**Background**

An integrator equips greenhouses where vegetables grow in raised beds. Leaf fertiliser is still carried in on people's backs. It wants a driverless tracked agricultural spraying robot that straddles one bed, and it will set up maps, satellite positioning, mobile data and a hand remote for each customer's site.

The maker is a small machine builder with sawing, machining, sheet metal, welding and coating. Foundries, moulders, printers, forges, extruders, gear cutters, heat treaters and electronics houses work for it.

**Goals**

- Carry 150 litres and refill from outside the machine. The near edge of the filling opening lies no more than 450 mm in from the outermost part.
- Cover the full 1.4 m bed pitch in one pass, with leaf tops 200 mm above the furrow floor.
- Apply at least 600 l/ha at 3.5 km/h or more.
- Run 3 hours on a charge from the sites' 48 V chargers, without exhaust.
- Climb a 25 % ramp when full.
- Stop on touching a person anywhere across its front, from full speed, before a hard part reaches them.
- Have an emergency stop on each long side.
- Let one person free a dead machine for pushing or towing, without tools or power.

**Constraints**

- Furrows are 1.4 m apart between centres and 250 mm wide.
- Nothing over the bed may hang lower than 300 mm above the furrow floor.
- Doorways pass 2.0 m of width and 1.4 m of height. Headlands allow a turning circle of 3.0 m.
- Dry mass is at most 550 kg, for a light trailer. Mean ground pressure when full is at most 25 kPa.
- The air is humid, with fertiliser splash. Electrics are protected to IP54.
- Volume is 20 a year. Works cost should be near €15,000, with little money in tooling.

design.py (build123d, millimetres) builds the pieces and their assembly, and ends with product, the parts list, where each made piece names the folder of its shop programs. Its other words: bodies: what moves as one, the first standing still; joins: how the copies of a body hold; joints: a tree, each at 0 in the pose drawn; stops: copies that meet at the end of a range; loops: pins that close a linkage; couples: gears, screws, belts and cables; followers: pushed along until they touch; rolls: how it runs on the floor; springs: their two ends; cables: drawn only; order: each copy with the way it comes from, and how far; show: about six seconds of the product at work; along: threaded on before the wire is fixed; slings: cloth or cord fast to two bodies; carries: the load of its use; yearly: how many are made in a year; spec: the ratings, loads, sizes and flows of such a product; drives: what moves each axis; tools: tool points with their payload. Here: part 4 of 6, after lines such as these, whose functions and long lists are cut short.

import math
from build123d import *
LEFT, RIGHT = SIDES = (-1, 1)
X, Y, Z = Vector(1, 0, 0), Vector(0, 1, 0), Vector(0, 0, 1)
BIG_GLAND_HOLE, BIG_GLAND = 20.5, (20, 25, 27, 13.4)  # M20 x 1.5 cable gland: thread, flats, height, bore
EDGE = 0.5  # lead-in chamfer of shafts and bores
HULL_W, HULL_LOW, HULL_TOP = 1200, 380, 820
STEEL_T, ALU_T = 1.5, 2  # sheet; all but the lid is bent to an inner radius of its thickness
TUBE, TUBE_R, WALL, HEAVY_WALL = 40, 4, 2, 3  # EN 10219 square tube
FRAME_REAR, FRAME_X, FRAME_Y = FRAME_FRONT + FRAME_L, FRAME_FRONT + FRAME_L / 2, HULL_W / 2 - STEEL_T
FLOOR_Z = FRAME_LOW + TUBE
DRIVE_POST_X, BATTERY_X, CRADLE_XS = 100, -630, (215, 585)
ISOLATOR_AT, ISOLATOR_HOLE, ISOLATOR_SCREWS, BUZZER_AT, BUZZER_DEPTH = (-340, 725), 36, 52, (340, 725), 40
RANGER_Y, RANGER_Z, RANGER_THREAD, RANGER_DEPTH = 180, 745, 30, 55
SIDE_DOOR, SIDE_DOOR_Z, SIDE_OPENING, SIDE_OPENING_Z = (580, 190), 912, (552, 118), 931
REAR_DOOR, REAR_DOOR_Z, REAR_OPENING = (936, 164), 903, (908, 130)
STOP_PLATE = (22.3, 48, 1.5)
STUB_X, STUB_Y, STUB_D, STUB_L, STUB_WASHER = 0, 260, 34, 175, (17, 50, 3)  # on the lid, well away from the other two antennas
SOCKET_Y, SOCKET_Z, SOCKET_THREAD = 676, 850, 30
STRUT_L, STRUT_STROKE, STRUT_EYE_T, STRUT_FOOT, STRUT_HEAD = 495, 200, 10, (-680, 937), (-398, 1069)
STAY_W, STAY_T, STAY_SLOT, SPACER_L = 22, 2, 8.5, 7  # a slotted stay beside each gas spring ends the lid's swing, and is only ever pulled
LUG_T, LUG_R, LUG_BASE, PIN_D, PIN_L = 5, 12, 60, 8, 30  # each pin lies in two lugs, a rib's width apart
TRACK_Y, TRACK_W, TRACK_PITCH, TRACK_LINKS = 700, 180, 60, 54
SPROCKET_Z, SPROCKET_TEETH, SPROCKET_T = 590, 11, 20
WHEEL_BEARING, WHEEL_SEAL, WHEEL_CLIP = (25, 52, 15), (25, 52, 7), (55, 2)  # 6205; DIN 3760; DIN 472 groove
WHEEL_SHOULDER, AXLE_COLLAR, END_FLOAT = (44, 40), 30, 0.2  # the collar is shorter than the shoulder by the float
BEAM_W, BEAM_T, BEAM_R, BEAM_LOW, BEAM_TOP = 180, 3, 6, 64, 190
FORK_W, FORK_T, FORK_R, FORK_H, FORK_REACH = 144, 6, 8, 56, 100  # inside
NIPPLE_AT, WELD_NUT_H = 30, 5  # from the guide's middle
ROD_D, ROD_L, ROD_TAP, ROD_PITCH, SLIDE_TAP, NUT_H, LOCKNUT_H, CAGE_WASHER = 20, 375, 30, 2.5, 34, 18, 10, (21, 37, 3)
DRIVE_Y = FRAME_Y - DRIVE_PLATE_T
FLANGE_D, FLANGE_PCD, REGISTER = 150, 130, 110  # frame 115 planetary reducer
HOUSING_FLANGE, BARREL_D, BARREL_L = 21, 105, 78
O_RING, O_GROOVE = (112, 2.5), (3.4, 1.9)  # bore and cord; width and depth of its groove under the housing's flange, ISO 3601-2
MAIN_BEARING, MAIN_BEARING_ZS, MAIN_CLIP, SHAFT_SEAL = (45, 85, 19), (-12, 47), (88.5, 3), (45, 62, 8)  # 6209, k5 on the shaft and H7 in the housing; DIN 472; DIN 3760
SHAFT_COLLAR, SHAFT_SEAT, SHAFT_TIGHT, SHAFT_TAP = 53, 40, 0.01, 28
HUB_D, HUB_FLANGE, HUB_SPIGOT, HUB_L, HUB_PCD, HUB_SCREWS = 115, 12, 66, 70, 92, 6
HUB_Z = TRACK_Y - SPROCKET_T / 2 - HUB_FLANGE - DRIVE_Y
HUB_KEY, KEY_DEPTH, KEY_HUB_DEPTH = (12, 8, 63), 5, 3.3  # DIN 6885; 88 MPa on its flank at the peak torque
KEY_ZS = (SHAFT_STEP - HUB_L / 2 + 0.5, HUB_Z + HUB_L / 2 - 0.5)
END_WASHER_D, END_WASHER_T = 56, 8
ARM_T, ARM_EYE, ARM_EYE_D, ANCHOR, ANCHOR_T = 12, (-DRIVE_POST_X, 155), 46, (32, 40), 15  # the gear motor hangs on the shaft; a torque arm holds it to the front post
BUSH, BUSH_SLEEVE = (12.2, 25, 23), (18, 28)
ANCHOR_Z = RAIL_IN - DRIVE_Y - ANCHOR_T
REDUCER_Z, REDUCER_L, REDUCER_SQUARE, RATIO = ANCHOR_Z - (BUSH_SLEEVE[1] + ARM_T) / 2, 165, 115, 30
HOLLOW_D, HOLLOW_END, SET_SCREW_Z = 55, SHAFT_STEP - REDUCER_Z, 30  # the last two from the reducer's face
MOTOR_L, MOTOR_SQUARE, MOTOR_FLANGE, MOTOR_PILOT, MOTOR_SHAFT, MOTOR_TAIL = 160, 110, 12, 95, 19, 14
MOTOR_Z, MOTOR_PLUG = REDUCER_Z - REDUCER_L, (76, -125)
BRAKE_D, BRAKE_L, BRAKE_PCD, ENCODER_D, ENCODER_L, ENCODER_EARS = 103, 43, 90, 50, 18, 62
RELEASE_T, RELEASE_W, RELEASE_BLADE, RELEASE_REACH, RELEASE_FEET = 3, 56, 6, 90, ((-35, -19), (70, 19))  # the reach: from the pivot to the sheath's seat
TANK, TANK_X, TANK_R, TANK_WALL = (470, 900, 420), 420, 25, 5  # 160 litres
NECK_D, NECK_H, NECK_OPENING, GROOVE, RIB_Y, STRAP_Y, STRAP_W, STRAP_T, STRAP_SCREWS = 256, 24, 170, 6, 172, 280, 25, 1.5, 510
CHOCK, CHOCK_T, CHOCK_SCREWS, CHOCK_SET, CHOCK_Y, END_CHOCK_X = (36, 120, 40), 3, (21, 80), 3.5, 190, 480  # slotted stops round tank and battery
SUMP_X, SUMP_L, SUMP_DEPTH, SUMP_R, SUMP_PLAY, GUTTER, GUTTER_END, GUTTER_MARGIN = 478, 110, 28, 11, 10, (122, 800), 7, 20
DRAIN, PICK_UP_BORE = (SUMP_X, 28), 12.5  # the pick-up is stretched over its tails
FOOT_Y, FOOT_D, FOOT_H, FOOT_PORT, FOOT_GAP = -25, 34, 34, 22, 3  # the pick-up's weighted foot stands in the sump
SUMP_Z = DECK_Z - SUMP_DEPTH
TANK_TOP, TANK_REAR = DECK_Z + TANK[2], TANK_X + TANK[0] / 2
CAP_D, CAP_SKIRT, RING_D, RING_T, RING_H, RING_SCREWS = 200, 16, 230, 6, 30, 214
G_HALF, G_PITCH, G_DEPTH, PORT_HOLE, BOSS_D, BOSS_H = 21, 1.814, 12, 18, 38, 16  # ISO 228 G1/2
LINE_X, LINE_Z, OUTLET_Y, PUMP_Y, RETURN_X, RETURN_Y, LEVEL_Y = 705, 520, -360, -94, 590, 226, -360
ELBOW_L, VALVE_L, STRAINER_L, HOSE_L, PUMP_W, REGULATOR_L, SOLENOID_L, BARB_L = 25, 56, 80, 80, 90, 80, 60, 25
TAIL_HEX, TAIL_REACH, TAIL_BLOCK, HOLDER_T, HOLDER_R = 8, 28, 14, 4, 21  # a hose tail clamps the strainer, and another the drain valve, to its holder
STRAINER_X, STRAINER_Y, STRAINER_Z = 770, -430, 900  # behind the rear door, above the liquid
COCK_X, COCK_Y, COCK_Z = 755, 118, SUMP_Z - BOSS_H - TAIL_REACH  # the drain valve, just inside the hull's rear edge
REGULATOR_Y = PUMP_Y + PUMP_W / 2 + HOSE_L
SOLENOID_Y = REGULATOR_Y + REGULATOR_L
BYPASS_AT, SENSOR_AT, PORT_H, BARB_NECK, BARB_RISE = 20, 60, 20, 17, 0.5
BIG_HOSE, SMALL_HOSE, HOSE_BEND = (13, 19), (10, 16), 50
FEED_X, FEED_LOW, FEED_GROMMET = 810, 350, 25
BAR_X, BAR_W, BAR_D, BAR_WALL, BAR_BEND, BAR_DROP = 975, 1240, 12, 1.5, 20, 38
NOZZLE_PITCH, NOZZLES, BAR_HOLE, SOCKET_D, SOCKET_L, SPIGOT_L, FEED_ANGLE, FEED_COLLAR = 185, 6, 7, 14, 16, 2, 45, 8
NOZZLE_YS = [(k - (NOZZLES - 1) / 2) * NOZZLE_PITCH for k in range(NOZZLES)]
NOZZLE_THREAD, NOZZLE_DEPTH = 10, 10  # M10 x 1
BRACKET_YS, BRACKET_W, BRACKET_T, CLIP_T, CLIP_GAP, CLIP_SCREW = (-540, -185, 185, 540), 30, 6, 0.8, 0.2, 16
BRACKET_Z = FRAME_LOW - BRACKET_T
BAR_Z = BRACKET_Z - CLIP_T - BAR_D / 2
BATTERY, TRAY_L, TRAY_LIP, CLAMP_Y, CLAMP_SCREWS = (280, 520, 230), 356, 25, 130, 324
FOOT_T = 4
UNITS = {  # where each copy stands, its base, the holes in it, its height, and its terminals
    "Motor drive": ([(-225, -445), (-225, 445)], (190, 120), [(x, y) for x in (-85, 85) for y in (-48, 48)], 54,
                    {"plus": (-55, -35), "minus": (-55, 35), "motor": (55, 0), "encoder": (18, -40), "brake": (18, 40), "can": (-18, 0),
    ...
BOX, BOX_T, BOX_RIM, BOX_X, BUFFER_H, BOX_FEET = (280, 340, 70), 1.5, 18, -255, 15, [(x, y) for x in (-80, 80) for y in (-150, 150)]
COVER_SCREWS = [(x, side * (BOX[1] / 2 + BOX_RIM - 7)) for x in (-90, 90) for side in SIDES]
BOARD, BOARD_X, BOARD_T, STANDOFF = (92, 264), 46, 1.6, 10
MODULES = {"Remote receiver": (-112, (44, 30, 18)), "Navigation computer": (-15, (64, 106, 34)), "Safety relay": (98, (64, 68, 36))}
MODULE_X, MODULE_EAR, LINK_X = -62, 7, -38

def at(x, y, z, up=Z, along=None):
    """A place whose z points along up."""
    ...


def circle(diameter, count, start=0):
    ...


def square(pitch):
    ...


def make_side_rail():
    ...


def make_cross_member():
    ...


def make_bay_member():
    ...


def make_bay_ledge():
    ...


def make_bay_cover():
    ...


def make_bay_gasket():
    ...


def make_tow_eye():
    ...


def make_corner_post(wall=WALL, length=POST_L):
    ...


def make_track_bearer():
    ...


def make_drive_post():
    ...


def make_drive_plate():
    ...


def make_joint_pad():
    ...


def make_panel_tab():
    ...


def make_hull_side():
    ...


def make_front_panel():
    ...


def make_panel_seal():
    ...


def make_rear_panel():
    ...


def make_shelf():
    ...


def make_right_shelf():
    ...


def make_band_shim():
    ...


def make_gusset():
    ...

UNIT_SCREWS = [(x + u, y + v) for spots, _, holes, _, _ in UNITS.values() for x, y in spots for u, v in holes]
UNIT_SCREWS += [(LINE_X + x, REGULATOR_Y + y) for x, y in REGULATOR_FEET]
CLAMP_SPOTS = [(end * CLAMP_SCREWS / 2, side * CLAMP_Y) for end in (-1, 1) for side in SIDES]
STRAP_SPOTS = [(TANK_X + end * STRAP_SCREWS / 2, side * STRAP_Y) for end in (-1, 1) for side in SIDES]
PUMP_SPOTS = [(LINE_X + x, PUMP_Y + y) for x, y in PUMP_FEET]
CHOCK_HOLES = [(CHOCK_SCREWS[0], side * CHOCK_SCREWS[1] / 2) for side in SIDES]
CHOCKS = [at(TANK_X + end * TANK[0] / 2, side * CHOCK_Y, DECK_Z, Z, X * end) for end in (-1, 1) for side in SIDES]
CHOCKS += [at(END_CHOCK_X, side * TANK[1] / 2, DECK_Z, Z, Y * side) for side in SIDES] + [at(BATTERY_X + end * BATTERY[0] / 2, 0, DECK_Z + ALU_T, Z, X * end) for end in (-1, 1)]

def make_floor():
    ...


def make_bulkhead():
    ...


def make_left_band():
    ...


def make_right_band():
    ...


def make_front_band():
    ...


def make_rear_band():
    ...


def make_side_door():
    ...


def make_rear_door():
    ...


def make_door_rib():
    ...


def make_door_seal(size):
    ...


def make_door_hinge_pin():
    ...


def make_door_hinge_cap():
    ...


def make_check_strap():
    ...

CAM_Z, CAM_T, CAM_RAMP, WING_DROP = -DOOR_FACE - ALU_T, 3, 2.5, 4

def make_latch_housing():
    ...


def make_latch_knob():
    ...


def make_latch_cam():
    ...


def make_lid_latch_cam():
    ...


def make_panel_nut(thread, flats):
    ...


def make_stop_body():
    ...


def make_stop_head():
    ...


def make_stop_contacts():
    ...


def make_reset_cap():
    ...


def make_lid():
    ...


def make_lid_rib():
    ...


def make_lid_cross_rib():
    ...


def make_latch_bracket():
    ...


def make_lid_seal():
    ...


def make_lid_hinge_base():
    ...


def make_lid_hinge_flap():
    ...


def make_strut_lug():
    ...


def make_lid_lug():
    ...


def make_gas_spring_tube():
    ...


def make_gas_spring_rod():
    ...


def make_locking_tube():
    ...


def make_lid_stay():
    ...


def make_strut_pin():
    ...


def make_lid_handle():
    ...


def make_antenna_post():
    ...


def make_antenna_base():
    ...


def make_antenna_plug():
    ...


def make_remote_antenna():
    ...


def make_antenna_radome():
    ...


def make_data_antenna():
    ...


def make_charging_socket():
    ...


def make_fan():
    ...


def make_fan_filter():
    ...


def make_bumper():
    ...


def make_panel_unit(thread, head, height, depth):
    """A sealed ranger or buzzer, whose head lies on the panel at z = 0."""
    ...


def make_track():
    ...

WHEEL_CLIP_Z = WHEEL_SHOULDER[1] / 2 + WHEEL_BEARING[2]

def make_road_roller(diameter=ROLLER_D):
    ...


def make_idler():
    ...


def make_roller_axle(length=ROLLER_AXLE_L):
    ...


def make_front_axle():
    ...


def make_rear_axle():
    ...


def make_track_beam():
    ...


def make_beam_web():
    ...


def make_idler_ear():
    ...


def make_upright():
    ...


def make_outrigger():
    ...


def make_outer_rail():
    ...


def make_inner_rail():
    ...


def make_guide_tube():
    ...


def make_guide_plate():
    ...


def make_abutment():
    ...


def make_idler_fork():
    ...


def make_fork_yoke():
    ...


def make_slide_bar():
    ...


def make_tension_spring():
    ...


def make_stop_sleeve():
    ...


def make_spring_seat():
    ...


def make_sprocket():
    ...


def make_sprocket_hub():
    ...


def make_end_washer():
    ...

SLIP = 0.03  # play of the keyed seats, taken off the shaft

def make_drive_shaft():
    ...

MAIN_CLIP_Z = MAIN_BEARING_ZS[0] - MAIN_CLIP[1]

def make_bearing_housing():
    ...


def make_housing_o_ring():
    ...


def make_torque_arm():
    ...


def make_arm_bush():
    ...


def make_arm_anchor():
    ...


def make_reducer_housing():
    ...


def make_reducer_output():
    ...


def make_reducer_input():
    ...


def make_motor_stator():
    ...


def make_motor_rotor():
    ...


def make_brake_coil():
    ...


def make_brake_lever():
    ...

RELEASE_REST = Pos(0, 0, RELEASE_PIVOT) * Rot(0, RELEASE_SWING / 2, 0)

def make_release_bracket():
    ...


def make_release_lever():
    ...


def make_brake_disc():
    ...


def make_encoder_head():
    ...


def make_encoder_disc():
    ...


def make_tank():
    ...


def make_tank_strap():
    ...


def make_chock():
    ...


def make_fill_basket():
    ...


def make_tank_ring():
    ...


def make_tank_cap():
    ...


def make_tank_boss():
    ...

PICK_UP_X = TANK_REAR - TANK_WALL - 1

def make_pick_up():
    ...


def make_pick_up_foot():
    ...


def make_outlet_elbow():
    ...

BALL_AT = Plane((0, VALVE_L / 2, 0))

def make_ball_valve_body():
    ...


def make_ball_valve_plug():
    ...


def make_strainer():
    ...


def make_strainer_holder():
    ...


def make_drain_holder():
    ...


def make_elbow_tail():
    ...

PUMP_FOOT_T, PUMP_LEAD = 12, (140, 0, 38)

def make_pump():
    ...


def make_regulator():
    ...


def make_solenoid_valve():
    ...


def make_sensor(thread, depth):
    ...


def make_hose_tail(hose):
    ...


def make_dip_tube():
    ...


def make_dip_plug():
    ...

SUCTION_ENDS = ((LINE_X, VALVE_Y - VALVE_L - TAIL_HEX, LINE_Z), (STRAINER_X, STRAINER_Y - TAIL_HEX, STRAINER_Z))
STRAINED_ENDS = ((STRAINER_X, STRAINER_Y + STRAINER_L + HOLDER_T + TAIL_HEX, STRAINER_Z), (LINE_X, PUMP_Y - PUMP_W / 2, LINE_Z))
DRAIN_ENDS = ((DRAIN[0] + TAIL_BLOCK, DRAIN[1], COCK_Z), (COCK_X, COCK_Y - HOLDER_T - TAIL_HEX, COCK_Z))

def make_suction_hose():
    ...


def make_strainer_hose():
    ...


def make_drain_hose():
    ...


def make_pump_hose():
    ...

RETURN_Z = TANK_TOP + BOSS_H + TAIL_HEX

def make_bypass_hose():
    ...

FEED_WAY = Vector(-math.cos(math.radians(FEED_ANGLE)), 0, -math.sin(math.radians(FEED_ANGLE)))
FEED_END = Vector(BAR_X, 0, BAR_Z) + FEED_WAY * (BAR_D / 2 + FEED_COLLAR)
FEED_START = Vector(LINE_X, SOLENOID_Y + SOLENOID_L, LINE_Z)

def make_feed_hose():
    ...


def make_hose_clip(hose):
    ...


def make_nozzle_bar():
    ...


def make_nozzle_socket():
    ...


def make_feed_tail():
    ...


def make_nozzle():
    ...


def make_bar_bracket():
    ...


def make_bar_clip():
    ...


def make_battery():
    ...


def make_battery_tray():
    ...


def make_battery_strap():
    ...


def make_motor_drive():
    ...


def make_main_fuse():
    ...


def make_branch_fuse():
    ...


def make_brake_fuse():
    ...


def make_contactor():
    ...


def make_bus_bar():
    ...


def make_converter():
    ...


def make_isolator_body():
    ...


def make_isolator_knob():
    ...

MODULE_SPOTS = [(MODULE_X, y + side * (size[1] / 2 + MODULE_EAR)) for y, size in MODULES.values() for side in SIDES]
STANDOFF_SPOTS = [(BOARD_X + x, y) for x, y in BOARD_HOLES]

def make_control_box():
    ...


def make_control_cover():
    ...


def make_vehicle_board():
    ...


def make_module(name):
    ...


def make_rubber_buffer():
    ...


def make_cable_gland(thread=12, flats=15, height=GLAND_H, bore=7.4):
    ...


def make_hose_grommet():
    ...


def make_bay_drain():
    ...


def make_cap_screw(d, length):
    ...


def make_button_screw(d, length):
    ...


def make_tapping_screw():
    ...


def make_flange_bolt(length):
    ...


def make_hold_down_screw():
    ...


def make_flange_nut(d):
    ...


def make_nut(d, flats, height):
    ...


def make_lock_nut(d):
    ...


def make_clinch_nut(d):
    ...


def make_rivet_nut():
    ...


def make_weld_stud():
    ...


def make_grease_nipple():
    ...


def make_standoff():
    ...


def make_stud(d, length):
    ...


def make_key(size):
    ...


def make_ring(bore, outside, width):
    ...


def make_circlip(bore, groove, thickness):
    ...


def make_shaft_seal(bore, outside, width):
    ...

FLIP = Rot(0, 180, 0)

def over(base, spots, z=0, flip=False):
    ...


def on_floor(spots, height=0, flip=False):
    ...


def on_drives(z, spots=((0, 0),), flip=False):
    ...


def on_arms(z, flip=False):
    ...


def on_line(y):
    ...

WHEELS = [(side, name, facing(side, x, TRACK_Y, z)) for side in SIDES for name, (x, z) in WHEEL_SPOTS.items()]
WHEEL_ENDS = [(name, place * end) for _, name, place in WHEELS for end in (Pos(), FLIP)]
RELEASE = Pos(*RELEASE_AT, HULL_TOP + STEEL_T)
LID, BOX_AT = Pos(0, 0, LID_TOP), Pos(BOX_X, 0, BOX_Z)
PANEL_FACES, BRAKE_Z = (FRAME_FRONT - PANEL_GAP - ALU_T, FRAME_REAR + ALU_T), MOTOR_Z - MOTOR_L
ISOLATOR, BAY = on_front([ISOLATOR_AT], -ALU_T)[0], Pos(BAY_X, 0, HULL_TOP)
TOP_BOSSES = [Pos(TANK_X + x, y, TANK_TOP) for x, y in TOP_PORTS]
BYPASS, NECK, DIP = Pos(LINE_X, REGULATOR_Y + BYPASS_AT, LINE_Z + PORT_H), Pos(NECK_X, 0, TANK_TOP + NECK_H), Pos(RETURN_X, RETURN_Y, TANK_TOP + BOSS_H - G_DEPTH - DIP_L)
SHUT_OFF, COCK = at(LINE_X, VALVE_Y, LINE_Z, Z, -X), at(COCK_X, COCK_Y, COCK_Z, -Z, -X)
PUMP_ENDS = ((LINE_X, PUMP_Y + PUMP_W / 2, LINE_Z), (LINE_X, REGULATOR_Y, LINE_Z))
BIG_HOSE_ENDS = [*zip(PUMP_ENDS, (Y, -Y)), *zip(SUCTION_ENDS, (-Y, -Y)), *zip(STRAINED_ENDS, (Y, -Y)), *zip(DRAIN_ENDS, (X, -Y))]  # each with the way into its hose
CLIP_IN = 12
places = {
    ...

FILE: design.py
    "Road roller": [place for _, name, place in WHEELS if "roller" in name],
    "Roller axle": [place for _, name, place in WHEELS if "roller" in name],
    "Idler": [place for _, name, place in WHEELS if "idler" in name],
    "Front axle": [place for _, name, place in WHEELS if "front" in name],
    "Rear axle": [place for _, name, place in WHEELS if "rear" in name],

    "Wheel bearing inner": [end * Pos(0, 0, WHEEL_SHOULDER[1] / 2) for _, end in WHEEL_ENDS],
    "Wheel bearing outer": [end * Pos(0, 0, WHEEL_SHOULDER[1] / 2) for _, end in WHEEL_ENDS],
    "Wheel circlip": [end * Pos(0, 0, WHEEL_CLIP_Z) for _, end in WHEEL_ENDS],
    "Wheel seal": [end * Pos(0, 0, WHEEL_CLIP_Z + WHEEL_CLIP[1] + EDGE) for _, end in WHEEL_ENDS],
    "Axle bolt": [end * Pos(0, 0, (FORK_W if "front" in name else BEAM_W) / 2 + FORK_T * ("idler" in name)) for name, end in WHEEL_ENDS],

    "Bearing housing": on_drives(0),
    "Housing O-ring": on_drives(O_GROOVE[1] / 2),
    "Housing screw": on_drives(-HOUSING_FLANGE, circle(FLANGE_PCD, 4, 45), True),
    "Main bearing inner": [place for z in MAIN_BEARING_ZS for place in on_drives(z)],
    "Main bearing outer": [place for z in MAIN_BEARING_ZS for place in on_drives(z)],
    "Main circlip": on_drives(MAIN_CLIP_Z),
    "Shaft seal": on_drives(BARREL_L - SHAFT_SEAL[2] - EDGE),
    "Drive shaft": on_drives(0),
    "Hub key": [place * at(0, SHAFT_SEAT / 2 - KEY_DEPTH, z, Y, Z) for place in on_drives(0) for z in KEY_ZS],
    "Set screw": [place * at(SHAFT_SEAT / 2 - SLIP / 2 + 8, 0, SET_SCREW_Z, X) for place in on_drives(REDUCER_Z)],
    "Sprocket hub": on_drives(HUB_Z),
    "Sprocket": on_drives(HUB_Z + HUB_FLANGE),
    "Sprocket screw": on_drives(HUB_Z + HUB_FLANGE + SPROCKET_T, circle(HUB_PCD, HUB_SCREWS)),
    "End washer": on_drives(HUB_Z + HUB_L),
    "Shaft bolt": on_drives(HUB_Z + HUB_L + END_WASHER_T),
    "Torque arm": [at(0, side * (DRIVE_Y + REDUCER_Z + ARM_T / 2) + ARM_T / 2, SPROCKET_Z, -Y) for side in SIDES],
    "Arm bush": on_arms(REDUCER_Z + ARM_T / 2),
    "Arm anchor": on_arms(ANCHOR_Z),
    "Arm bolt": on_arms(ANCHOR_Z - BUSH_SLEEVE[1], True),
    "Reducer screw": on_drives(REDUCER_Z + ARM_T, circle(FLANGE_PCD, 4, 45)),
    "Reducer housing": on_drives(REDUCER_Z),
    "Reducer output": on_drives(REDUCER_Z),
    "Reducer input": on_drives(REDUCER_Z),
    "Motor stator": on_drives(MOTOR_Z),
    "Motor rotor": on_drives(MOTOR_Z),
    "Motor screw": on_drives(MOTOR_Z - MOTOR_FLANGE, circle(FLANGE_PCD, 4, 45), True),
    "Brake coil": on_drives(BRAKE_Z, flip=True),
    "Brake disc": on_drives(BRAKE_Z, flip=True),
    "Brake lever": on_drives(BRAKE_Z, flip=True),
    "Brake screw": on_drives(BRAKE_Z - BRAKE_L, circle(BRAKE_PCD, 3, 30), True),
    "Encoder head": on_drives(BRAKE_Z - BRAKE_L, flip=True),
    "Encoder disc": on_drives(BRAKE_Z - BRAKE_L, flip=True),
    "Encoder screw": on_drives(BRAKE_Z - BRAKE_L - 2, circle(ENCODER_EARS, 2), True),
    "Release bracket": [RELEASE],
    "Release lever": [RELEASE * RELEASE_REST],
    "Release screw": over(RELEASE, RELEASE_FEET, RELEASE_T),
    "Release nut": over(RELEASE, RELEASE_FEET, -STEEL_T, True),

    "Tank": on_floor([(TANK_X, 0)]),
    "Tank strap": on_floor([(TANK_X, side * STRAP_Y) for side in SIDES]),
    "Strap screw": on_floor(STRAP_SPOTS, STRAP_T) + on_floor([(BATTERY_X + x, y) for x, y in CLAMP_SPOTS], ALU_T + STRAP_T),
    "Chock": CHOCKS,
    "Chock screw": [place for chock in CHOCKS for place in over(chock, CHOCK_HOLES, CHOCK_T)],
    "Tank ring": [NECK],
    "Ring screw": over(NECK, circle(RING_SCREWS, 6), RING_T),
    "Ring washer": over(NECK, circle(RING_SCREWS, 6), -TANK_WALL, True),
    "Ring nut": over(NECK, circle(RING_SCREWS, 6), -TANK_WALL - 1, True),
    "Fill basket": [NECK * Pos(0, 0, RING_H)],
    "Tank cap": [NECK * Pos(0, 0, RING_H)],
    "Tank boss": TOP_BOSSES + [at(TANK_REAR, OUTLET_Y, LINE_Z, X), at(*DRAIN, SUMP_Z, -Z)],
    "Elbow tail": [at(*DRAIN, SUMP_Z - BOSS_H, -Z), at(COCK_X, COCK_Y + VALVE_L, COCK_Z, Y, -Z)],  # the second is the drain's spout
    "Hose tail": [at(x, y + end * TAIL_HEX, z, Y * -end) for (x, y, z), end in zip((*SUCTION_ENDS, STRAINED_ENDS[0], DRAIN_ENDS[1]), (1, 1, -1, 1))],
    "Strainer holder": [at(FRAME_REAR - TUBE, STRAINER_Y + STRAINER_L + HOLDER_T, HULL_TOP - TUBE / 2, -Y, Z)],
    "Drain holder": [at(FRAME_REAR - TUBE, COCK_Y, FLOOR_Z - TUBE / 2, -Y, Z)],
    "Pick-up": [Pos(PICK_UP_X, OUTLET_Y, LINE_Z)],
    "Pick-up foot": [Pos(SUMP_X, FOOT_Y, SUMP_Z + TANK_WALL)],
    "Return tail": [TOP_BOSSES[0] * Pos(0, 0, BOSS_H)],
    "Dip tube": [DIP],
    "Dip plug": [DIP * FLIP],
    "Level sensor": [TOP_BOSSES[1] * Pos(0, 0, BOSS_H)],
    "Outlet elbow": [at(LINE_X, OUTLET_Y, LINE_Z, -Z)],
    "Ball valve body": [SHUT_OFF, COCK],
    "Ball valve plug": [SHUT_OFF, COCK * BALL_AT.location * Rot(0, 0, -90) * BALL_AT.location.inverse()],  # the drain is shut
    "Strainer": [Pos(STRAINER_X, STRAINER_Y, STRAINER_Z)],
    "Pump": on_line(PUMP_Y),
    "Pump screw": on_floor(PUMP_SPOTS, PUMP_FOOT_T),
    "Regulator": on_line(REGULATOR_Y),
    "Pressure sensor": [Pos(LINE_X, REGULATOR_Y + SENSOR_AT, LINE_Z + PORT_H)],
    "Solenoid valve": on_line(SOLENOID_Y),
    "Pump hose": [at(*PUMP_ENDS[0], Y)],
    "Suction hose": [Pos(SUCTION_ENDS[0])],
    "Strainer hose": [Pos(STRAINED_ENDS[0])],
    "Drain hose": [Pos(DRAIN_ENDS[0])],
    "Bypass hose": [BYPASS],
    "Feed hose": [Pos(FEED_START)],
    "Hose grommet": on_floor([(FEED_X, 0)]),
    "Large hose clip": [at(*(Vector(end) + way * CLIP_IN), way, Z) for end, way in BIG_HOSE_ENDS],
    "Small hose clip": [BYPASS * Pos(0, 0, CLIP_IN), Pos(RETURN_X, RETURN_Y, RETURN_Z + CLIP_IN), at(*(FEED_START + Y * CLIP_IN), Y, Z), at(*(FEED_END + FEED_WAY * CLIP_IN), FEED_WAY)],
    "Nozzle bar": [Pos(BAR_X, 0, BAR_Z)],
    "Nozzle socket": [at(BAR_X, y, BAR_Z - BAR_D / 2, -Z) for y in NOZZLE_YS],
    "Feed tail": [at(*(FEED_END - FEED_WAY * FEED_COLLAR), FEED_WAY)],
    "Nozzle": [at(BAR_X, y, BAR_Z - BAR_D / 2 - SOCKET_L, -Z) for y in NOZZLE_YS] + [at(BAR_X, side * BAR_W / 2, BAR_Z - BAR_DROP, -Z) for side in SIDES],
    "Bar bracket": [Pos(BAR_X - CLIP_SCREW, y, BRACKET_Z) for y in BRACKET_YS],
    "Bar clip": [at(BAR_X, y, BAR_Z, -Z) for y in BRACKET_YS],
    "Clip screw": [at(BAR_X - CLIP_SCREW, y, BRACKET_Z - 2 * CLIP_T - CLIP_GAP, -Z) for y in BRACKET_YS],

    "Battery": on_floor([(BATTERY_X, 0)], ALU_T),
    "Battery tray": on_floor([(BATTERY_X, 0)]),
    "Battery strap": on_floor([(BATTERY_X, side * CLAMP_Y) for side in SIDES], ALU_T),
    **{name: on_floor(unit[0]) for name, unit in UNITS.items()},
    "Unit screw": on_floor(UNIT_SCREWS, FOOT_T),
    "Isolator body": [ISOLATOR],
    "Isolator knob": [ISOLATOR],
    "Isolator screw": over(ISOLATOR, square(ISOLATOR_SCREWS), ALU_T),
    "Rubber buffer": over(BOX_AT, BOX_FEET, -BUFFER_H),
    "Buffer screw": over(BOX_AT, BOX_FEET, BOX_T),
    "Control box": [BOX_AT],
    "Control cover": [BOX_AT * Pos(0, 0, BOX[2] + BOX_T) * FLIP],
    "Cover screw": over(BOX_AT, COVER_SCREWS, BOX[2] + BOX_T),
    "Box nut": over(BOX_AT, MODULE_SPOTS, 0, True) + over(BOX_AT, COVER_SCREWS, BOX[2] - BOX_T, True),
    "Standoff": over(BOX_AT, STANDOFF_SPOTS),
    "Vehicle board": [BOX_AT * Pos(BOARD_X, 0, STANDOFF)],
    "Board screw": over(BOX_AT, STANDOFF_SPOTS, STANDOFF + BOARD_T),
    **{name: over(BOX_AT, [(MODULE_X, y)], BOX_T) for name, (y, _) in MODULES.items()},
    "Module screw": over(BOX_AT, MODULE_SPOTS, BOX_T + 2),
}


def copies(name, piece):
    return [place * piece for place in places[name]]


if __name__ == "__main__":
    assembly = Compound(children=[
        *copies("Side rail", make_side_rail()),  # Side rail
        *copies("Cross member", make_cross_member()),  # Cross member
        *copies("Bay member", make_bay_member()),  # Bay member
        *copies("Bay ledge", make_bay_ledge()),  # Bay ledge
        *copies("Tow eye", make_tow_eye()),  # Tow eye
        *copies("Track bearer", make_track_bearer()),  # Track bearer
        *copies("Corner post", make_corner_post()),  # Corner post
        *copies("Drive post", make_drive_post()),  # Drive post
        *copies("Drive plate", make_drive_plate()),  # Drive plate
        *copies("Joint pad", make_joint_pad()),  # Joint pad
        *copies("Panel tab", make_panel_tab()),  # Panel tab
        *copies("Strut lug", make_strut_lug()),  # Strut lug
        *copies("Hull side", make_hull_side()),  # Hull side
        *copies("Shelf", make_shelf()),  # Shelf
        *copies("Right shelf", make_right_shelf()),  # Right shelf
        *copies("Gusset", make_gusset()),  # Gusset
        *copies("Front panel", make_front_panel()),  # Front panel
        *copies("Panel seal", make_panel_seal()),  # Panel seal
        *copies("Rear panel", make_rear_panel()),  # Rear panel
        *copies("Panel screw", make_button_screw(8, 10)),  # Panel screw
        *copies("Floor", make_floor()),  # Floor
        *copies("Floor nut", make_clinch_nut(6)),  # Floor nut
        *copies("Floor screw", make_tapping_screw()),  # Floor screw
        *copies("Bay drain", make_bay_drain()),  # Bay drain
        *copies("Bulkhead", make_bulkhead()),  # Bulkhead
        *copies("Bulkhead screw", make_tapping_screw()),  # Bulkhead screw
        *copies("Cable gland", make_cable_gland()),  # Cable gland
        *copies("Gland nut", make_panel_nut(12, 18)),  # Gland nut
        *copies("Large cable gland", make_cable_gland(*BIG_GLAND)),  # Large cable gland
        *copies("Large gland nut", make_panel_nut(BIG_GLAND[0], 26)),  # Large gland nut
        *copies("Rivet nut", make_rivet_nut()),  # Rivet nut
        *copies("Bay cover", make_bay_cover()),  # Bay cover
        *copies("Bay gasket", make_bay_gasket()),  # Bay gasket
        *copies("Bay screw", make_button_screw(6, 16)),  # Bay screw
        *copies("Safety edge", make_bumper()),  # Safety edge
        *copies("Edge screw", make_button_screw(5, 10)),  # Edge screw
        *copies("Ranger", make_panel_unit(RANGER_THREAD, 36, 10, RANGER_DEPTH)),  # Ranger
        *copies("Ranger nut", make_panel_nut(RANGER_THREAD, 36)),  # Ranger nut
        *copies("Buzzer", make_panel_unit(22, 30, 12, BUZZER_DEPTH)),  # Buzzer
        *copies("Buzzer nut", make_panel_nut(22, 26)),  # Buzzer nut
        *copies("Left band", make_left_band()),  # Left band
        *copies("Right band", make_right_band()),  # Right band
        *copies("Front band", make_front_band()),  # Front band
        *copies("Rear band", make_rear_band()),  # Rear band
        *copies("Band screw", make_button_screw(6, 16)),  # Band screw
        *copies("Band shim", make_band_shim()),  # Band shim
        *copies("Shelf nut", make_flange_nut(6)),  # Shelf nut
        *copies("Side door", make_side_door()),  # Side door
        *copies("Rear door", make_rear_door()),  # Rear door
        *copies("Door rib", make_door_rib()),  # Door rib
        *copies("Side door seal", make_door_seal(SIDE_DOOR)),  # Side door seal
        *copies("Rear door seal", make_door_seal(REAR_DOOR)),  # Rear door seal
        *copies("Door hinge pin", make_door_hinge_pin()),  # Door hinge pin
        *copies("Door hinge cap", make_door_hinge_cap()),  # Door hinge cap
        *copies("Check strap", make_check_strap()),  # Check strap
        *copies("Weld stud", make_weld_stud()),  # Weld stud
        *copies("Stud washer", make_ring(5.3, 10, 1)),  # Stud washer
        *copies("Stud nut", make_lock_nut(5)),  # Stud nut
        *copies("Latch housing", make_latch_housing()),  # Latch housing
        *copies("Latch knob", make_latch_knob()),  # Latch knob
        *copies("Latch cam", make_latch_cam()),  # Latch cam
        *copies("Lid latch cam", make_lid_latch_cam()),  # Lid latch cam
        *copies("Latch nut", make_panel_nut(22, 26)),  # Latch nut
        *copies("Latch bracket", make_latch_bracket()),  # Latch bracket
        *copies("Stop button body", make_stop_body()),  # Stop button body
        *copies("Stop button head", make_stop_head()),  # Stop button head
        *copies("Stop button contacts", make_stop_contacts()),  # Stop button contacts
        *copies("Stop button nut", make_panel_nut(22, 26)),  # Stop button nut
        *copies("Stop button plate", make_ring(*STOP_PLATE)),  # Stop button plate
        *copies("Reset button body", make_stop_body()),  # Reset button body
        *copies("Reset button cap", make_reset_cap()),  # Reset button cap
        *copies("Reset button contacts", make_stop_contacts()),  # Reset button contacts
        *copies("Reset button nut", make_panel_nut(22, 26)),  # Reset button nut
        *copies("Data antenna", make_data_antenna()),  # Data antenna
        *copies("Data antenna washer", make_ring(*STUB_WASHER)),  # Data antenna washer
        *copies("Data antenna nut", make_panel_nut(16, 22)),  # Data antenna nut
        *copies("Charging socket", make_charging_socket()),  # Charging socket
        *copies("Charging socket nut", make_panel_nut(SOCKET_THREAD, 36)),  # Charging socket nut
        *copies("Fan", make_fan()),  # Fan
        *copies("Fan filter", make_fan_filter()),  # Fan filter
        *copies("Fan screw", make_button_screw(4, 25)),  # Fan screw
        *copies("Fan nut", make_lock_nut(4)),  # Fan nut
        *copies("Lid", make_lid()),  # Lid
        *copies("Lid rib", make_lid_rib()),  # Lid rib
        *copies("Lid cross rib", make_lid_cross_rib()),  # Lid cross rib
        *copies("Lid lug", make_lid_lug()),  # Lid lug
        *copies("Lid seal", make_lid_seal()),  # Lid seal
        *copies("Lid hinge base", make_lid_hinge_base()),  # Lid hinge base
        *copies("Lid hinge flap", make_lid_hinge_flap()),  # Lid hinge flap
        *copies("Hinge screw", make_button_screw(6, 10)),  # Hinge screw
        *copies("Hinge nut", make_clinch_nut(6)),  # Hinge nut
        *copies("Gas spring rod", make_gas_spring_rod()),  # Gas spring rod
        *copies("Gas spring tube", make_gas_spring_tube()),  # Gas spring tube
        *copies("Locking gas spring rod", make_gas_spring_rod()),  # Locking gas spring rod
        *copies("Locking gas spring tube", make_gas_spring_tube()),  # Locking gas spring tube
        *copies("Locking tube", make_locking_tube()),  # Locking tube
        *copies("Lid stay", make_lid_stay()),  # Lid stay
        *copies("Stay spacer", make_ring(PIN_D + 0.2, 14, SPACER_L)),  # Stay spacer
        *copies("Strut pin", make_strut_pin()),  # Strut pin
        *copies("Strut pin nut", make_lock_nut(6)),  # Strut pin nut
        *copies("Lid handle", make_lid_handle()),  # Lid handle
        *copies("Handle screw", make_button_screw(6, 12)),  # Handle screw
        *copies("Antenna post", make_antenna_post()),  # Antenna post
        *copies("Post screw", make_cap_screw(4, 10)),  # Post screw
        *copies("Post nut", make_clinch_nut(4)),  # Post nut
        *copies("Antenna base", make_antenna_base()),  # Antenna base
        *copies("Antenna radome", make_antenna_radome()),  # Antenna radome
        *copies("Antenna plug", make_antenna_plug()),  # Antenna plug
        *copies("Remote antenna", make_remote_antenna()),  # Remote antenna
        *copies("Remote antenna nut", make_panel_nut(12, 18)),  # Remote antenna nut
        *copies("Track", make_track()),  # Track
        *copies("Track beam", make_track_beam()),  # Track beam
        *copies("Beam web", make_beam_web()),  # Beam web
        *copies("Idler ear", make_idler_ear()),  # Idler ear
        *copies("Upright", make_upright()),  # Upright
        *copies("Outrigger", make_outrigger()),  # Outrigger
        *copies("Outer rail", make_outer_rail()),  # Outer rail
        *copies("Inner rail", make_inner_rail()),  # Inner rail
        *copies("Guide tube", make_guide_tube()),  # Guide tube
        *copies("Weld nut", make_nut(6, 11, WELD_NUT_H)),  # Weld nut
        *copies("Grease nipple", make_grease_nipple()),  # Grease nipple
        *copies("Guide plate", make_guide_plate()),  # Guide plate
        *copies("Abutment", make_abutment()),  # Abutment
        *copies("Joint bolt", make_flange_bolt(30)),  # Joint bolt
        *copies("Joint nut", make_flange_nut(12)),  # Joint nut
        *copies("Idler fork", make_idler_fork()),  # Idler fork
        *copies("Fork yoke", make_fork_yoke()),  # Fork yoke
        *copies("Slide bar", make_slide_bar()),  # Slide bar
        *copies("Tension rod", make_stud(ROD_D, ROD_L)),  # Tension rod
        *copies("Tension spring", make_tension_spring()),  # Tension spring
        *copies("Spring seat", make_spring_seat()),  # Spring seat
        *copies("Stop sleeve", make_stop_sleeve()),  # Stop sleeve
        *copies("Tension nut", make_nut(ROD_D, 30, NUT_H)),  # Tension nut
        *copies("Tension locknut", make_nut(ROD_D, 30, LOCKNUT_H)),  # Tension locknut
        *copies("Cage washer", make_ring(*CAGE_WASHER)),  # Cage washer
        *copies("Cage nut", make_nut(ROD_D, 30, NUT_H)),  # Cage nut
        *copies("Cage locknut", make_nut(ROD_D, 30, LOCKNUT_H)),  # Cage locknut
        *copies("Road roller", make_road_roller()),  # Road roller
        *copies("Roller axle", make_roller_axle()),  # Roller axle
        *copies("Idler", make_idler()),  # Idler
        *copies("Front axle", make_front_axle()),  # Front axle
        *copies("Rear axle", make_rear_axle()),  # Rear axle
        *copies("Wheel bearing inner", make_ring(WHEEL_BEARING[0], 33.6, WHEEL_BEARING[2])),  # Wheel bearing inner
        *copies("Wheel bearing outer", make_ring(34.2, *WHEEL_BEARING[1:])),  # Wheel bearing outer
        *copies("Wheel circlip", make_circlip(WHEEL_BEARING[1], *WHEEL_CLIP)),  # Wheel circlip
        *copies("Wheel seal", make_shaft_seal(*WHEEL_SEAL)),  # Wheel seal
        *copies("Axle bolt", make_flange_bolt(25)),  # Axle bolt
        *copies("Bearing housing", make_bearing_housing()),  # Bearing housing
        *copies("Housing O-ring", make_housing_o_ring()),  # Housing O-ring
        *copies("Housing screw", make_cap_screw(8, 30)),  # Housing screw
        *copies("Main bearing inner", make_ring(MAIN_BEARING[0], 57, MAIN_BEARING[2])),  # Main bearing inner
        *copies("Main bearing outer", make_ring(57.6, *MAIN_BEARING[1:])),  # Main bearing outer
        *copies("Main circlip", make_circlip(MAIN_BEARING[1], *MAIN_CLIP)),  # Main circlip
        *copies("Shaft seal", make_shaft_seal(*SHAFT_SEAL)),  # Shaft seal
        *copies("Drive shaft", make_drive_shaft()),  # Drive shaft
        *copies("Hub key", make_key(HUB_KEY)),  # Hub key
        *copies("Set screw", make_stud(8, 8)),  # Set screw
        *copies("Sprocket hub", make_sprocket_hub()),  # Sprocket hub
        *copies("Sprocket", make_sprocket()),  # Sprocket
        *copies("Sprocket screw", make_cap_screw(8, 30)),  # Sprocket screw
        *copies("End washer", make_end_washer()),  # End washer
        *copies("Shaft bolt", make_flange_bolt(30)),  # Shaft bolt
        *copies("Torque arm", make_torque_arm()),  # Torque arm
        *copies("Arm bush", make_arm_bush()),  # Arm bush
        *copies("Arm anchor", make_arm_anchor()),  # Arm anchor
        *copies("Arm bolt", make_flange_bolt(40)),  # Arm bolt
        *copies("Reducer screw", make_cap_screw(8, 25)),  # Reducer screw
        *copies("Reducer housing", make_reducer_housing()),  # Reducer housing
        *copies("Reducer output", make_reducer_output()),  # Reducer output
        *copies("Reducer input", make_reducer_input()),  # Reducer input
        *copies("Motor stator", make_motor_stator()),  # Motor stator
        *copies("Motor rotor", make_motor_rotor()),  # Motor rotor
        *copies("Motor screw", make_cap_screw(8, 25)),  # Motor screw
        *copies("Brake coil", make_brake_coil()),  # Brake coil
        *copies("Brake disc", make_brake_disc()),  # Brake disc
        *copies("Brake lever", make_brake_lever()),  # Brake lever
        *copies("Brake screw", make_cap_screw(5, 55)),  # Brake screw
        *copies("Encoder head", make_encoder_head()),  # Encoder head
        *copies("Encoder disc", make_encoder_disc()),  # Encoder disc
        *copies("Encoder screw", make_cap_screw(4, 10)),  # Encoder screw
        *copies("Release bracket", make_release_bracket()),  # Release bracket
        *copies("Release lever", make_release_lever()),  # Release lever
        *copies("Release screw", make_button_screw(6, 10)),  # Release screw
        *copies("Release nut", make_clinch_nut(6)),  # Release nut
        *copies("Tank", make_tank()),  # Tank
        *copies("Tank strap", make_tank_strap()),  # Tank strap
        *copies("Strap screw", make_hold_down_screw()),  # Strap screw
        *copies("Chock", make_chock()),  # Chock
        *copies("Chock screw", make_hold_down_screw()),  # Chock screw
        *copies("Tank ring", make_tank_ring()),  # Tank ring
        *copies("Ring screw", make_button_screw(5, 20)),  # Ring screw
        *copies("Ring washer", make_ring(5.3, 10, 1)),  # Ring washer
        *copies("Ring nut", make_lock_nut(5)),  # Ring nut
        *copies("Fill basket", make_fill_basket()),  # Fill basket
        *copies("Tank cap", make_tank_cap()),  # Tank cap
        *copies("Tank boss", make_tank_boss()),  # Tank boss
        *copies("Elbow tail", make_elbow_tail()),  # Elbow tail
        *copies("Hose tail", make_hose_tail(BIG_HOSE)),  # Hose tail
        *copies("Strainer holder", make_strainer_holder()),  # Strainer holder
        *copies("Drain holder", make_drain_holder()),  # Drain holder
        *copies("Pick-up", make_pick_up()),  # Pick-up
        *copies("Pick-up foot", make_pick_up_foot()),  # Pick-up foot
        *copies("Return tail", make_hose_tail(SMALL_HOSE)),  # Return tail
        *copies("Dip tube", make_dip_tube()),  # Dip tube
        *copies("Dip plug", make_dip_plug()),  # Dip plug
        *copies("Level sensor", make_sensor(G_HALF, G_DEPTH)),  # Level sensor
        *copies("Outlet elbow", make_outlet_elbow()),  # Outlet elbow
        *copies("Ball valve body", make_ball_valve_body()),  # Ball valve body
        *copies("Ball valve plug", make_ball_valve_plug()),  # Ball valve plug
        *copies("Strainer", make_strainer()),  # Strainer
        *copies("Pump", make_pump()),  # Pump
        *copies("Pump screw", make_cap_screw(6, 20)),  # Pump screw
        *copies("Regulator", make_regulator()),  # Regulator
        *copies("Pressure sensor", make_sensor(NOZZLE_THREAD, 8)),  # Pressure sensor
        *copies("Solenoid valve", make_solenoid_valve()),  # Solenoid valve
        *copies("Pump hose", make_pump_hose()),  # Pump hose
        *copies("Suction hose", make_suction_hose()),  # Suction hose
        *copies("Strainer hose", make_strainer_hose()),  # Strainer hose
        *copies("Drain hose", make_drain_hose()),  # Drain hose
        *copies("Bypass hose", make_bypass_hose()),  # Bypass hose
        *copies("Feed hose", make_feed_hose()),  # Feed hose
        *copies("Hose grommet", make_hose_grommet()),  # Hose grommet
        *copies("Large hose clip", make_hose_clip(BIG_HOSE)),  # Large hose clip
        *copies("Small hose clip", make_hose_clip(SMALL_HOSE)),  # Small hose clip
        *copies("Nozzle bar", make_nozzle_bar()),  # Nozzle bar
        *copies("Nozzle socket", make_nozzle_socket()),  # Nozzle socket
        *copies("Feed tail", make_feed_tail()),  # Feed tail
        *copies("Nozzle", make_nozzle()),  # Nozzle
        *copies("Bar bracket", make_bar_bracket()),  # Bar bracket
        *copies("Bar clip", make_bar_clip()),  # Bar clip
        *copies("Clip screw", make_button_screw(6, 8)),  # Clip screw
        *copies("Battery", make_battery()),  # Battery
        *copies("Battery tray", make_battery_tray()),  # Battery tray
        *copies("Battery strap", make_battery_strap()),  # Battery strap
        *copies("Motor drive", make_motor_drive()),  # Motor drive
        *copies("Main fuse", make_main_fuse()),  # Main fuse
        *copies("Branch fuse", make_branch_fuse()),  # Branch fuse
        *copies("Brake fuse", make_brake_fuse()),  # Brake fuse
        *copies("Contactor", make_contactor()),  # Contactor
        *copies("Bus bar", make_bus_bar()),  # Bus bar
        *copies("Converter", make_converter()),  # Converter
        *copies("Unit screw", make_cap_screw(6, 12)),  # Unit screw
        *copies("Isolator body", make_isolator_body()),  # Isolator body
        *copies("Isolator knob", make_isolator_knob()),  # Isolator knob
        *copies("Isolator screw", make_button_screw(4, 12)),  # Isolator screw
        *copies("Rubber buffer", make_rubber_buffer()),  # Rubber buffer
        *copies("Buffer screw", make_button_screw(6, 8)),  # Buffer screw
        *copies("Control box", make_control_box()),  # Control box
        *copies("Control cover", make_control_cover()),  # Control cover
        *copies("Cover screw", make_button_screw(4, 8)),  # Cover screw
        *copies("Box nut", make_clinch_nut(4)),  # Box nut
        *copies("Standoff", make_standoff()),  # Standoff
        *copies("Vehicle board", make_vehicle_board()),  # Vehicle board
        *copies("Board screw", make_cap_screw(3, 8)),  # Board screw
        *copies("Remote receiver", make_module("Remote receiver")),  # Remote receiver

        *copies("Navigation computer", make_module("Navigation computer")),  # Navigation computer
        *copies("Safety relay", make_module("Safety relay")),  # Safety relay
        *copies("Module screw", make_cap_screw(4, 8)),  # Module screw
    ])


# ---------------------------------------------------------------- the product

def n(piece, *numbers):
    """The names of a piece's copies: those numbered, or all."""
    return [f"{piece}-{k}" for k in numbers or range(1, len(places[piece]) + 1)]


def of(side, *kinds):
    """One side's half of the copies of these pieces."""
    return [copy for piece in kinds for half in [len(places[piece]) // 2] for copy in (n(piece)[:half] if side == LEFT else n(piece)[half:])]


def every(*kinds):
    return [copy for piece in kinds for copy in n(piece)]


def place_of(copy):
    piece, _, number = copy.rpartition("-")
    return places[piece][int(number) - 1]


def made(material, finish, *names, **more):
    return {name: {"folder": name.lower().replace(" ", "_"), "material": material, "finish": finish, **more} for name in names}


def standard(size, *names, finish="zinc steel"):
    return {name: {"bought": size, "finish": finish} for name in names}


def bought(name, material, finish, grams, *threads, **more):
    return {"bought": name, "material": material, "finish": finish, "grams": grams, **({"threads": list(threads)} if threads else {}), **more}


def male(d, pitch, start, end):
    return {"male": True, "d": d, "pitch": pitch, "from": list(start), "to": list(end)}


def female(d, pitch, start, end):
    return {**male(d, pitch, start, end), "male": False}


def taps(d, pitch, spots, mouth, floor):
    return [female(d, pitch, (x, y, mouth), (x, y, floor)) for x, y in spots]


def flange_bolt(length, grams):
    return bought(f"hex flange bolt M12 x {length}, class 8.8, zinc plated, DIN 6921", "steel, class 8.8", "zinc steel", grams, male(12, 1.75, (0, 0, -2), (0, 0, -length)))


BLACK, WHITE, RED = "#1d1f1e paint", "#f1f4f3 paint", "#dd2250 paint"
S235, DC01, SHEET_ALU, BAR_ALU, STAINLESS = "mild steel S235", "steel DC01", "aluminium 5052-H32", "aluminium 6061-T6", "stainless steel 304"
MOTOR, BRAKE = "brushless servo motor 48 V 1.5 kW, 4.8 N m, 3000 rpm, frame 110, with Hall sensors", "spring-applied brake 8 N m, 24 V 25 W, bore 14, with self-returning hand release for a cable"
REDUCER, ENCODER = f"planetary reducer {RATIO}:1, two stages, frame 115, 310 N m, shaft-mounted, keyed hollow output 40", "incremental kit encoder 2500 lines, 5 V, bore 14"
LATCH, STOP = "quarter-turn cam latch 22 mm with wing knob, detent and adjustable grip", "sealed mushroom emergency stop for a 22.3 panel hole, twist release, two opening contacts"
BULLET, HINGE = "weld-on bullet hinge 12 x 60, aluminium, stainless pin", "butt hinge 70 x 80, stainless steel"
STRUT, GNSS = f"gas spring with eyes 8/18, stroke {STRUT_STROKE}, length {STRUT_L}, 300 N", "multi-band GNSS survey antenna 150 mm, 5/8-11, TNC, 5 V"
LOCKING_STRUT = f"{STRUT}, with a spring-loaded locking tube"
STUB, CHARGER = "4G stub antenna 34 x 175, M16 panel mount", "charging socket 60 V 30 A, two poles and two pilot contacts, with cap, M30 panel mount"
TANK_LID = "sprayer tank lid 200 with breather, screw-on ring and gasket"
BALL_VALVE, SWITCH = "ball valve G1/2, female, lever, stainless steel", "battery isolator switch 48 V 200 A, two positions with detent, IP66"
HOLD_DOWN = bought("serrated hex flange screw M6 x 12, class 8.8, zinc plated, DIN 6921", "steel, class 8.8", "zinc steel", 7, male(6, 1, (0, 0, 0), (0, 0, -12)))
GLAND, LASHING = "cable gland M12 x 1.5 for 3 to 7 mm, IP68, with locknut", "cam-buckle lashing strap 25 mm, 250 daN, with bolt-on ends"
LARGE_GLAND, RESET_BUTTON = "cable gland M20 x 1.5 for 7 to 13 mm, IP68, with locknut", "sealed push button for a 22.3 panel hole, momentary, one closing contact"
RANGER, BUZZER = "ultrasonic ranger M30, 0.3 to 4 m, 24 V, CAN, IP67", "warning buzzer for a 22.3 panel hole, 24 V 1 W, 95 dB, IP65"
HAND_LEVER = "latching hand lever for a Bowden cable, stroke 43, with a positive-opening switch, IP67"
WHIP, WHEEL_BALLS, MAIN_BALLS = "2.4 GHz stub antenna 20 x 90, M12 panel mount, IP67", "ball bearing 6205-2RS C3, 25 x 52 x 15", "ball bearing 6209-2RS C3, 45 x 85 x 19"
PIPE_THREAD = male(G_HALF, G_PITCH, (0, 0, 0), (0, 0, -G_DEPTH))

pieces = {
    **made(S235, BLACK, "Side rail", "Cross member", "Bay member", "Corner post", "Drive post", "Drive plate", "Arm anchor", "Joint pad", "Panel tab", "Strut lug", "Gusset", "Tow eye",
           "Bar bracket", "Strainer holder", "Drain holder", "Beam web", "Idler ear", "Upright", "Outer rail", "Inner rail", "Guide tube", "Guide plate"),
    **made("structural steel S355", BLACK, "Track bearer", "Track beam", "Outrigger", "Abutment"),
    **made("ductile iron", BLACK, "Road roller", "Idler"),
    **made(DC01, BLACK, "Hull side", "Shelf", "Right shelf", "Bay ledge"),
    **made(SHEET_ALU, BLACK, "Front panel", "Rear panel"),
    **made(SHEET_ALU, "aluminium", "Floor", "Bulkhead", "Bay cover", "Battery tray", "Chock", "Control box", "Control cover"),
    **made(SHEET_ALU, WHITE, "Left band", "Right band", "Front band", "Rear band", "Side door", "Rear door"),
    **made(SHEET_ALU, RED, "Lid", "Lid lug", "Latch bracket"),
    **made("aluminium 6063-T6", WHITE, "Door rib"),
    **made("aluminium 6063-T6", RED, "Lid rib", "Lid cross rib"),
    **made(BAR_ALU, "black anodised aluminium", "Antenna post", "Bearing housing"),
    **made(BAR_ALU, "aluminium", "Torque arm"),
    **made(S235, "zinc steel", "Idler fork", "Fork yoke", "Slide bar", "Spring seat", "Stop sleeve", "End washer"),
    **made("steel C45", "zinc steel", "Roller axle", "Front axle", "Rear axle", "Sprocket hub"),
    **made("steel C45", "#8a7d58 paint", "Sprocket"),
    **made("alloy steel 42CrMo4", "blackened steel", "Drive shaft"),
    **made("spring steel", BLACK, "Tension spring"),
    **made(STAINLESS, "stainless steel", "Lid stay", "Nozzle bar", "Nozzle socket", "Feed tail", "Dip tube"),
    **made("HDPE", "white plastic", "Tank"),
    **made("FR4", "green", "Vehicle board"),

    **standard("ISO7380 M8x10", "Panel screw"),
    **standard("ISO7380 M6x16", "Band screw", finish="blackened steel"),
    **standard("ISO7380 M6x12", "Handle screw", finish="stainless steel"),
    **standard("ISO7380 M6x10", "Hinge screw", "Release screw", finish="stainless steel"),
    **standard("ISO7380 M6x8", "Buffer screw", "Clip screw", finish="stainless steel"),
    **standard("ISO7380 M4x25", "Fan screw", finish="stainless steel"),
    **standard("ISO7380 M6x16", "Bay screw", finish="stainless steel"),
    **standard("ISO7380 M5x10", "Edge screw"),
    **standard("ISO7380 M4x12", "Isolator screw", finish="stainless steel"),
    **standard("ISO7380 M4x8", "Cover screw"),
    **standard("ISO4762 M3x8", "Board screw"),
    **standard("ISO4762 M4x8", "Module screw"),
    **standard("ISO4762 M4x10", "Encoder screw"),
    **standard("ISO4762 M4x10", "Post screw", finish="stainless steel"),
    **standard("ISO4762 M5x55", "Brake screw"),
    **standard("ISO4762 M6x12", "Unit screw"),
    **standard("ISO4762 M6x20", "Pump screw"),
    **standard("ISO4762 M8x25", "Motor screw", "Reducer screw"),
    **standard("ISO4762 M8x30", "Sprocket screw", "Housing screw"),
    **standard("ISO4026 M8x8", "Set screw"),
    **standard("TAPPING 4.8x13", "Floor screw", "Bulkhead screw"),
    **standard("ISO7380 M5x20", "Ring screw", finish="stainless steel"),
    **standard("ISO7089 M5", "Ring washer", "Stud washer", finish="stainless steel"),
    **standard("ISO7040 M5", "Ring nut", "Stud nut", finish="stainless steel"),
    **standard("CLINCH M6", "Floor nut", "Release nut", "Hinge nut"),
    **standard("CLINCH M4", "Post nut", "Box nut"),
    **standard(f"STANDOFF M3x{STANDOFF}", "Standoff"),
    **standard("ISO10511 M4", "Fan nut"),
    **standard("ISO7040 M6", "Strut pin nut"),
    **standard(f"ROD M20x{ROD_L}", "Tension rod"),  # class 8.8
    **standard("ISO4032 M20", "Tension nut", "Cage nut"),
    **standard("ISO4035 M20", "Tension locknut", "Cage locknut"),
    **standard("ISO7089 M20", "Cage washer"),
    "Joint bolt": flange_bolt(30, 50), "Shaft bolt": flange_bolt(30, 50), "Axle bolt": flange_bolt(25, 45), "Arm bolt": flange_bolt(40, 58),
    "Joint nut": bought("serrated hex flange nut M12, class 8, zinc plated, DIN 6923", "steel, class 8", "zinc steel", 20, female(12, 1.75, (0, 0, 0), (0, 0, 12))),
    "Shelf nut": bought("serrated hex flange nut M6, class 8, zinc plated, DIN 6923", "steel, class 8", "zinc steel", 3.5, female(6, 1, (0, 0, 0), (0, 0, 6))),
    "Band shim": bought("slotted body shims 22 x 22 for M6, in a pack of 1 to 5 mm", SHEET_ALU, "aluminium", 3),
    "Strap screw": HOLD_DOWN, "Chock screw": HOLD_DOWN,
    "Data antenna washer": bought("large washer M16, 17 x 50 x 3, ISO 7093", STAINLESS, "stainless steel", 41),
    "Strut pin": bought(f"shoulder screw {PIN_D} x {PIN_L}, M6, ISO 7379", "steel, class 12.9", "blackened steel", 15, male(6, 1, (0, 0, 0), (0, 0, -11))),
    "Stay spacer": bought(f"nylon spacer 8.2 x 14 x {SPACER_L}", "PA6", "white plastic", 1),
    "Wheel circlip": bought("bore circlip DIN 472 52 x 2", "spring steel", "blackened spring steel", 9),
    "Main circlip": bought("bore circlip DIN 472 85 x 3", "spring steel", "blackened spring steel", 26),
    "Wheel bearing inner": bought(WHEEL_BALLS, "bearing steel 100Cr6", "steel", 42),
    "Wheel bearing outer": bought(WHEEL_BALLS, "bearing steel 100Cr6", "steel", 88),
    "Wheel seal": bought("rotary shaft seal 25 x 52 x 7, type AS with dust lip, NBR, packed with grease", "rubber NBR", "black rubber", 20),
    "Main bearing inner": bought(MAIN_BALLS, "bearing steel 100Cr6", "steel", 130),
    "Main bearing outer": bought(MAIN_BALLS, "bearing steel 100Cr6", "steel", 290),
    "Shaft seal": bought("rotary shaft seal 45 x 62 x 8, type AS with dust lip, NBR", "rubber NBR", "black rubber", 25),
    "Housing O-ring": bought(f"O-ring {O_RING[0]} x {O_RING[1]}, NBR 70, fitted with grease", "rubber NBR", "black rubber", 2),
    "Hub key": bought("parallel key DIN6885 A 12 x 8 x 63", "steel C45", "bright steel", 46),
    "Arm bush": bought("rubber-metal bush 12 x 25 x 23/28", "steel sleeves, bonded NR", "zinc steel", 50),
    "Rivet nut": bought("blind rivet nut M6, flat head, sheet 0.5-3, steel", "zinc steel", "zinc steel", 4.3, female(6, 1, (0, 0, -7.5), (0, 0, -14))),
    "Weld nut": bought("hexagon weld nut M6, DIN 929", S235, BLACK, 3, female(6, 1, (0, 0, 0), (0, 0, WELD_NUT_H))),
    "Grease nipple": bought("straight cone grease nipple M6 with ball check, stainless steel", STAINLESS, "stainless steel", 3, male(6, 1, (0, 0, -5.5), (0, 0, 0))),
    "Weld stud": bought("weld stud M5 x 10, ISO 13918 PT, aluminium", SHEET_ALU, "aluminium", 0.5, male(5, 0.8, (0, 0, 2), (0, 0, 10))),
    "Check strap": bought("door check strap, webbing 15 x 450 with two eyelets", "polyester webbing", "black fabric", 9, flexible=True),
    "Cable gland": bought(GLAND, "PA6", "black plastic", 4, male(12, 1.5, (0, 0, 0), (0, 0, -7))),
    "Gland nut": bought(GLAND, "PA6", "black plastic", 1, female(12, 1.5, (0, 0, 0), (0, 0, 5))),
    "Large cable gland": bought(LARGE_GLAND, "PA6", "black plastic", 13, male(BIG_GLAND[0], 1.5, (0, 0, 0), (0, 0, -7))),
    "Large gland nut": bought(LARGE_GLAND, "PA6", "black plastic", 2, female(BIG_GLAND[0], 1.5, (0, 0, 0), (0, 0, 5))),
    "Tank strap": bought(f"{LASHING}, 1300 long", "polyester webbing", "black fabric", 140),
    "Battery strap": bought(f"{LASHING}, 800 long", "polyester webbing", "black fabric", 120),
    "Hose grommet": bought("push-in rubber grommet 25 x 17, 2 mm panel", "rubber EPDM", "black rubber", 3, flexible=True),
    "Bay drain": bought("push-in duckbill drain grommet for a 16 hole, 2 mm panel", "rubber EPDM", "black rubber", 1),
    "Rubber buffer": bought("rubber buffer 20 x 15, M6 stud and socket", "rubber NR", "black rubber", 14, male(6, 1, (0, 0, 0), (0, 0, -8)), female(6, 1, (0, 0, BUFFER_H), (0, 0, BUFFER_H - 8))),

    "Track": bought(f"rubber track {TRACK_W} x {TRACK_PITCH} x {TRACK_LINKS}, endless belt with steel cords and cores", "rubber NR", "#38332d rubber", 24000),
    "Motor stator": bought(MOTOR, "aluminium, steel and copper", "black paint", 4600, *taps(5, 0.8, circle(BRAKE_PCD, 3, 30), -MOTOR_L, 15 - MOTOR_L)),
    "Motor rotor": bought(MOTOR, "steel", "steel", 1900),
    "Reducer housing": bought(REDUCER, "steel", "grey paint", 5000, *taps(8, 1.25, circle(FLANGE_PCD, 4, 45), 0, -18), *taps(8, 1.25, circle(FLANGE_PCD, 4, 45), -REDUCER_L, 18 - REDUCER_L)),
    "Reducer output": bought(REDUCER, "steel", "steel", 2600, female(8, 1.25, (HOLLOW_D / 2, 0, SET_SCREW_Z), (SHAFT_SEAT / 2, 0, SET_SCREW_Z))),
    "Reducer input": bought(REDUCER, "steel", "steel", 600),
    "Brake coil": bought(BRAKE, "steel", "zinc steel", 1350, *taps(4, 0.7, circle(ENCODER_EARS, 2), BRAKE_L, BRAKE_L - 10)),
    "Brake disc": bought(BRAKE, "steel hub, aluminium disc with linings", "black linings", 145),
    "Brake lever": bought(BRAKE, "steel", "zinc steel", 110),
    "Release bracket": bought(HAND_LEVER, "steel", "zinc steel", 260),
    "Release lever": bought(HAND_LEVER, "steel", "red plastic", 130),
    "Encoder head": bought(ENCODER, "PC", "black plastic", 35),
    "Encoder disc": bought(ENCODER, "aluminium", "aluminium", 10),

    "Side door seal": bought("hollow EPDM D-profile 9 x 14, self-adhesive, joined to a frame 572 x 176", "rubber EPDM", "black rubber", 60),
    "Rear door seal": bought("hollow EPDM D-profile 9 x 14, self-adhesive, joined to a frame 928 x 150", "rubber EPDM", "black rubber", 85),
    "Lid seal": bought("soft EPDM foam strip 20 x 6, 3 kPa at 40 %, self-adhesive, joined to a frame 1744 x 1494", "foam", "black foam", 115),
    "Bay gasket": bought("EPDM sponge strip 20 x 2.4, self-adhesive, joined to a frame 942 x 1104 and punched", "foam", "black foam", 30),
    "Panel seal": bought("butyl sealing tape 40 x 2, laid as a frame 1196 x 388", "rubber IIR", "black rubber", 330),
    "Door hinge pin": bought(BULLET, "aluminium 6063-T6", WHITE, 16),
    "Door hinge cap": bought(BULLET, "aluminium 6063-T6", WHITE, 7),
    "Latch housing": bought(LATCH, "zinc", "black paint", 60, male(22, 1.5, (0, 0, -0.5), (0, 0, CAM_Z + 0.2))),
    "Latch knob": bought(LATCH, "PA6-GF30", "black plastic", 30),
    "Latch cam": bought(LATCH, "steel", "zinc steel", 22),
    "Lid latch cam": bought(LATCH, "steel", "zinc steel", 35),
    "Latch nut": bought(LATCH, "steel", "zinc steel", 8, female(22, 1.5, (0, 0, 0), (0, 0, 5))),
    "Stop button body": bought(STOP, "PA6", "chrome", 14, male(22, 1.5, (0, 0, -0.5), (0, 0, -13))),
    "Stop button head": bought(STOP, "PA6", "#b3122e plastic", 14),
    "Stop button contacts": bought(STOP, "PA6", "grey plastic", 28),
    "Stop button nut": bought(STOP, "PA6", "grey plastic", 4, female(22, 1.5, (0, 0, 0), (0, 0, 5))),
    "Stop button plate": bought("backing plate 48 for a 22.3 panel hole", "PA6", "black plastic", 3),
    "Reset button body": bought(RESET_BUTTON, "PA6", "black plastic", 14, male(22, 1.5, (0, 0, -0.5), (0, 0, -13))),
    "Reset button cap": bought(RESET_BUTTON, "PC", "blue plastic", 2),
    "Reset button contacts": bought(RESET_BUTTON, "PA6", "grey plastic", 19),
    "Reset button nut": bought(RESET_BUTTON, "PA6", "grey plastic", 4, female(22, 1.5, (0, 0, 0), (0, 0, 5))),
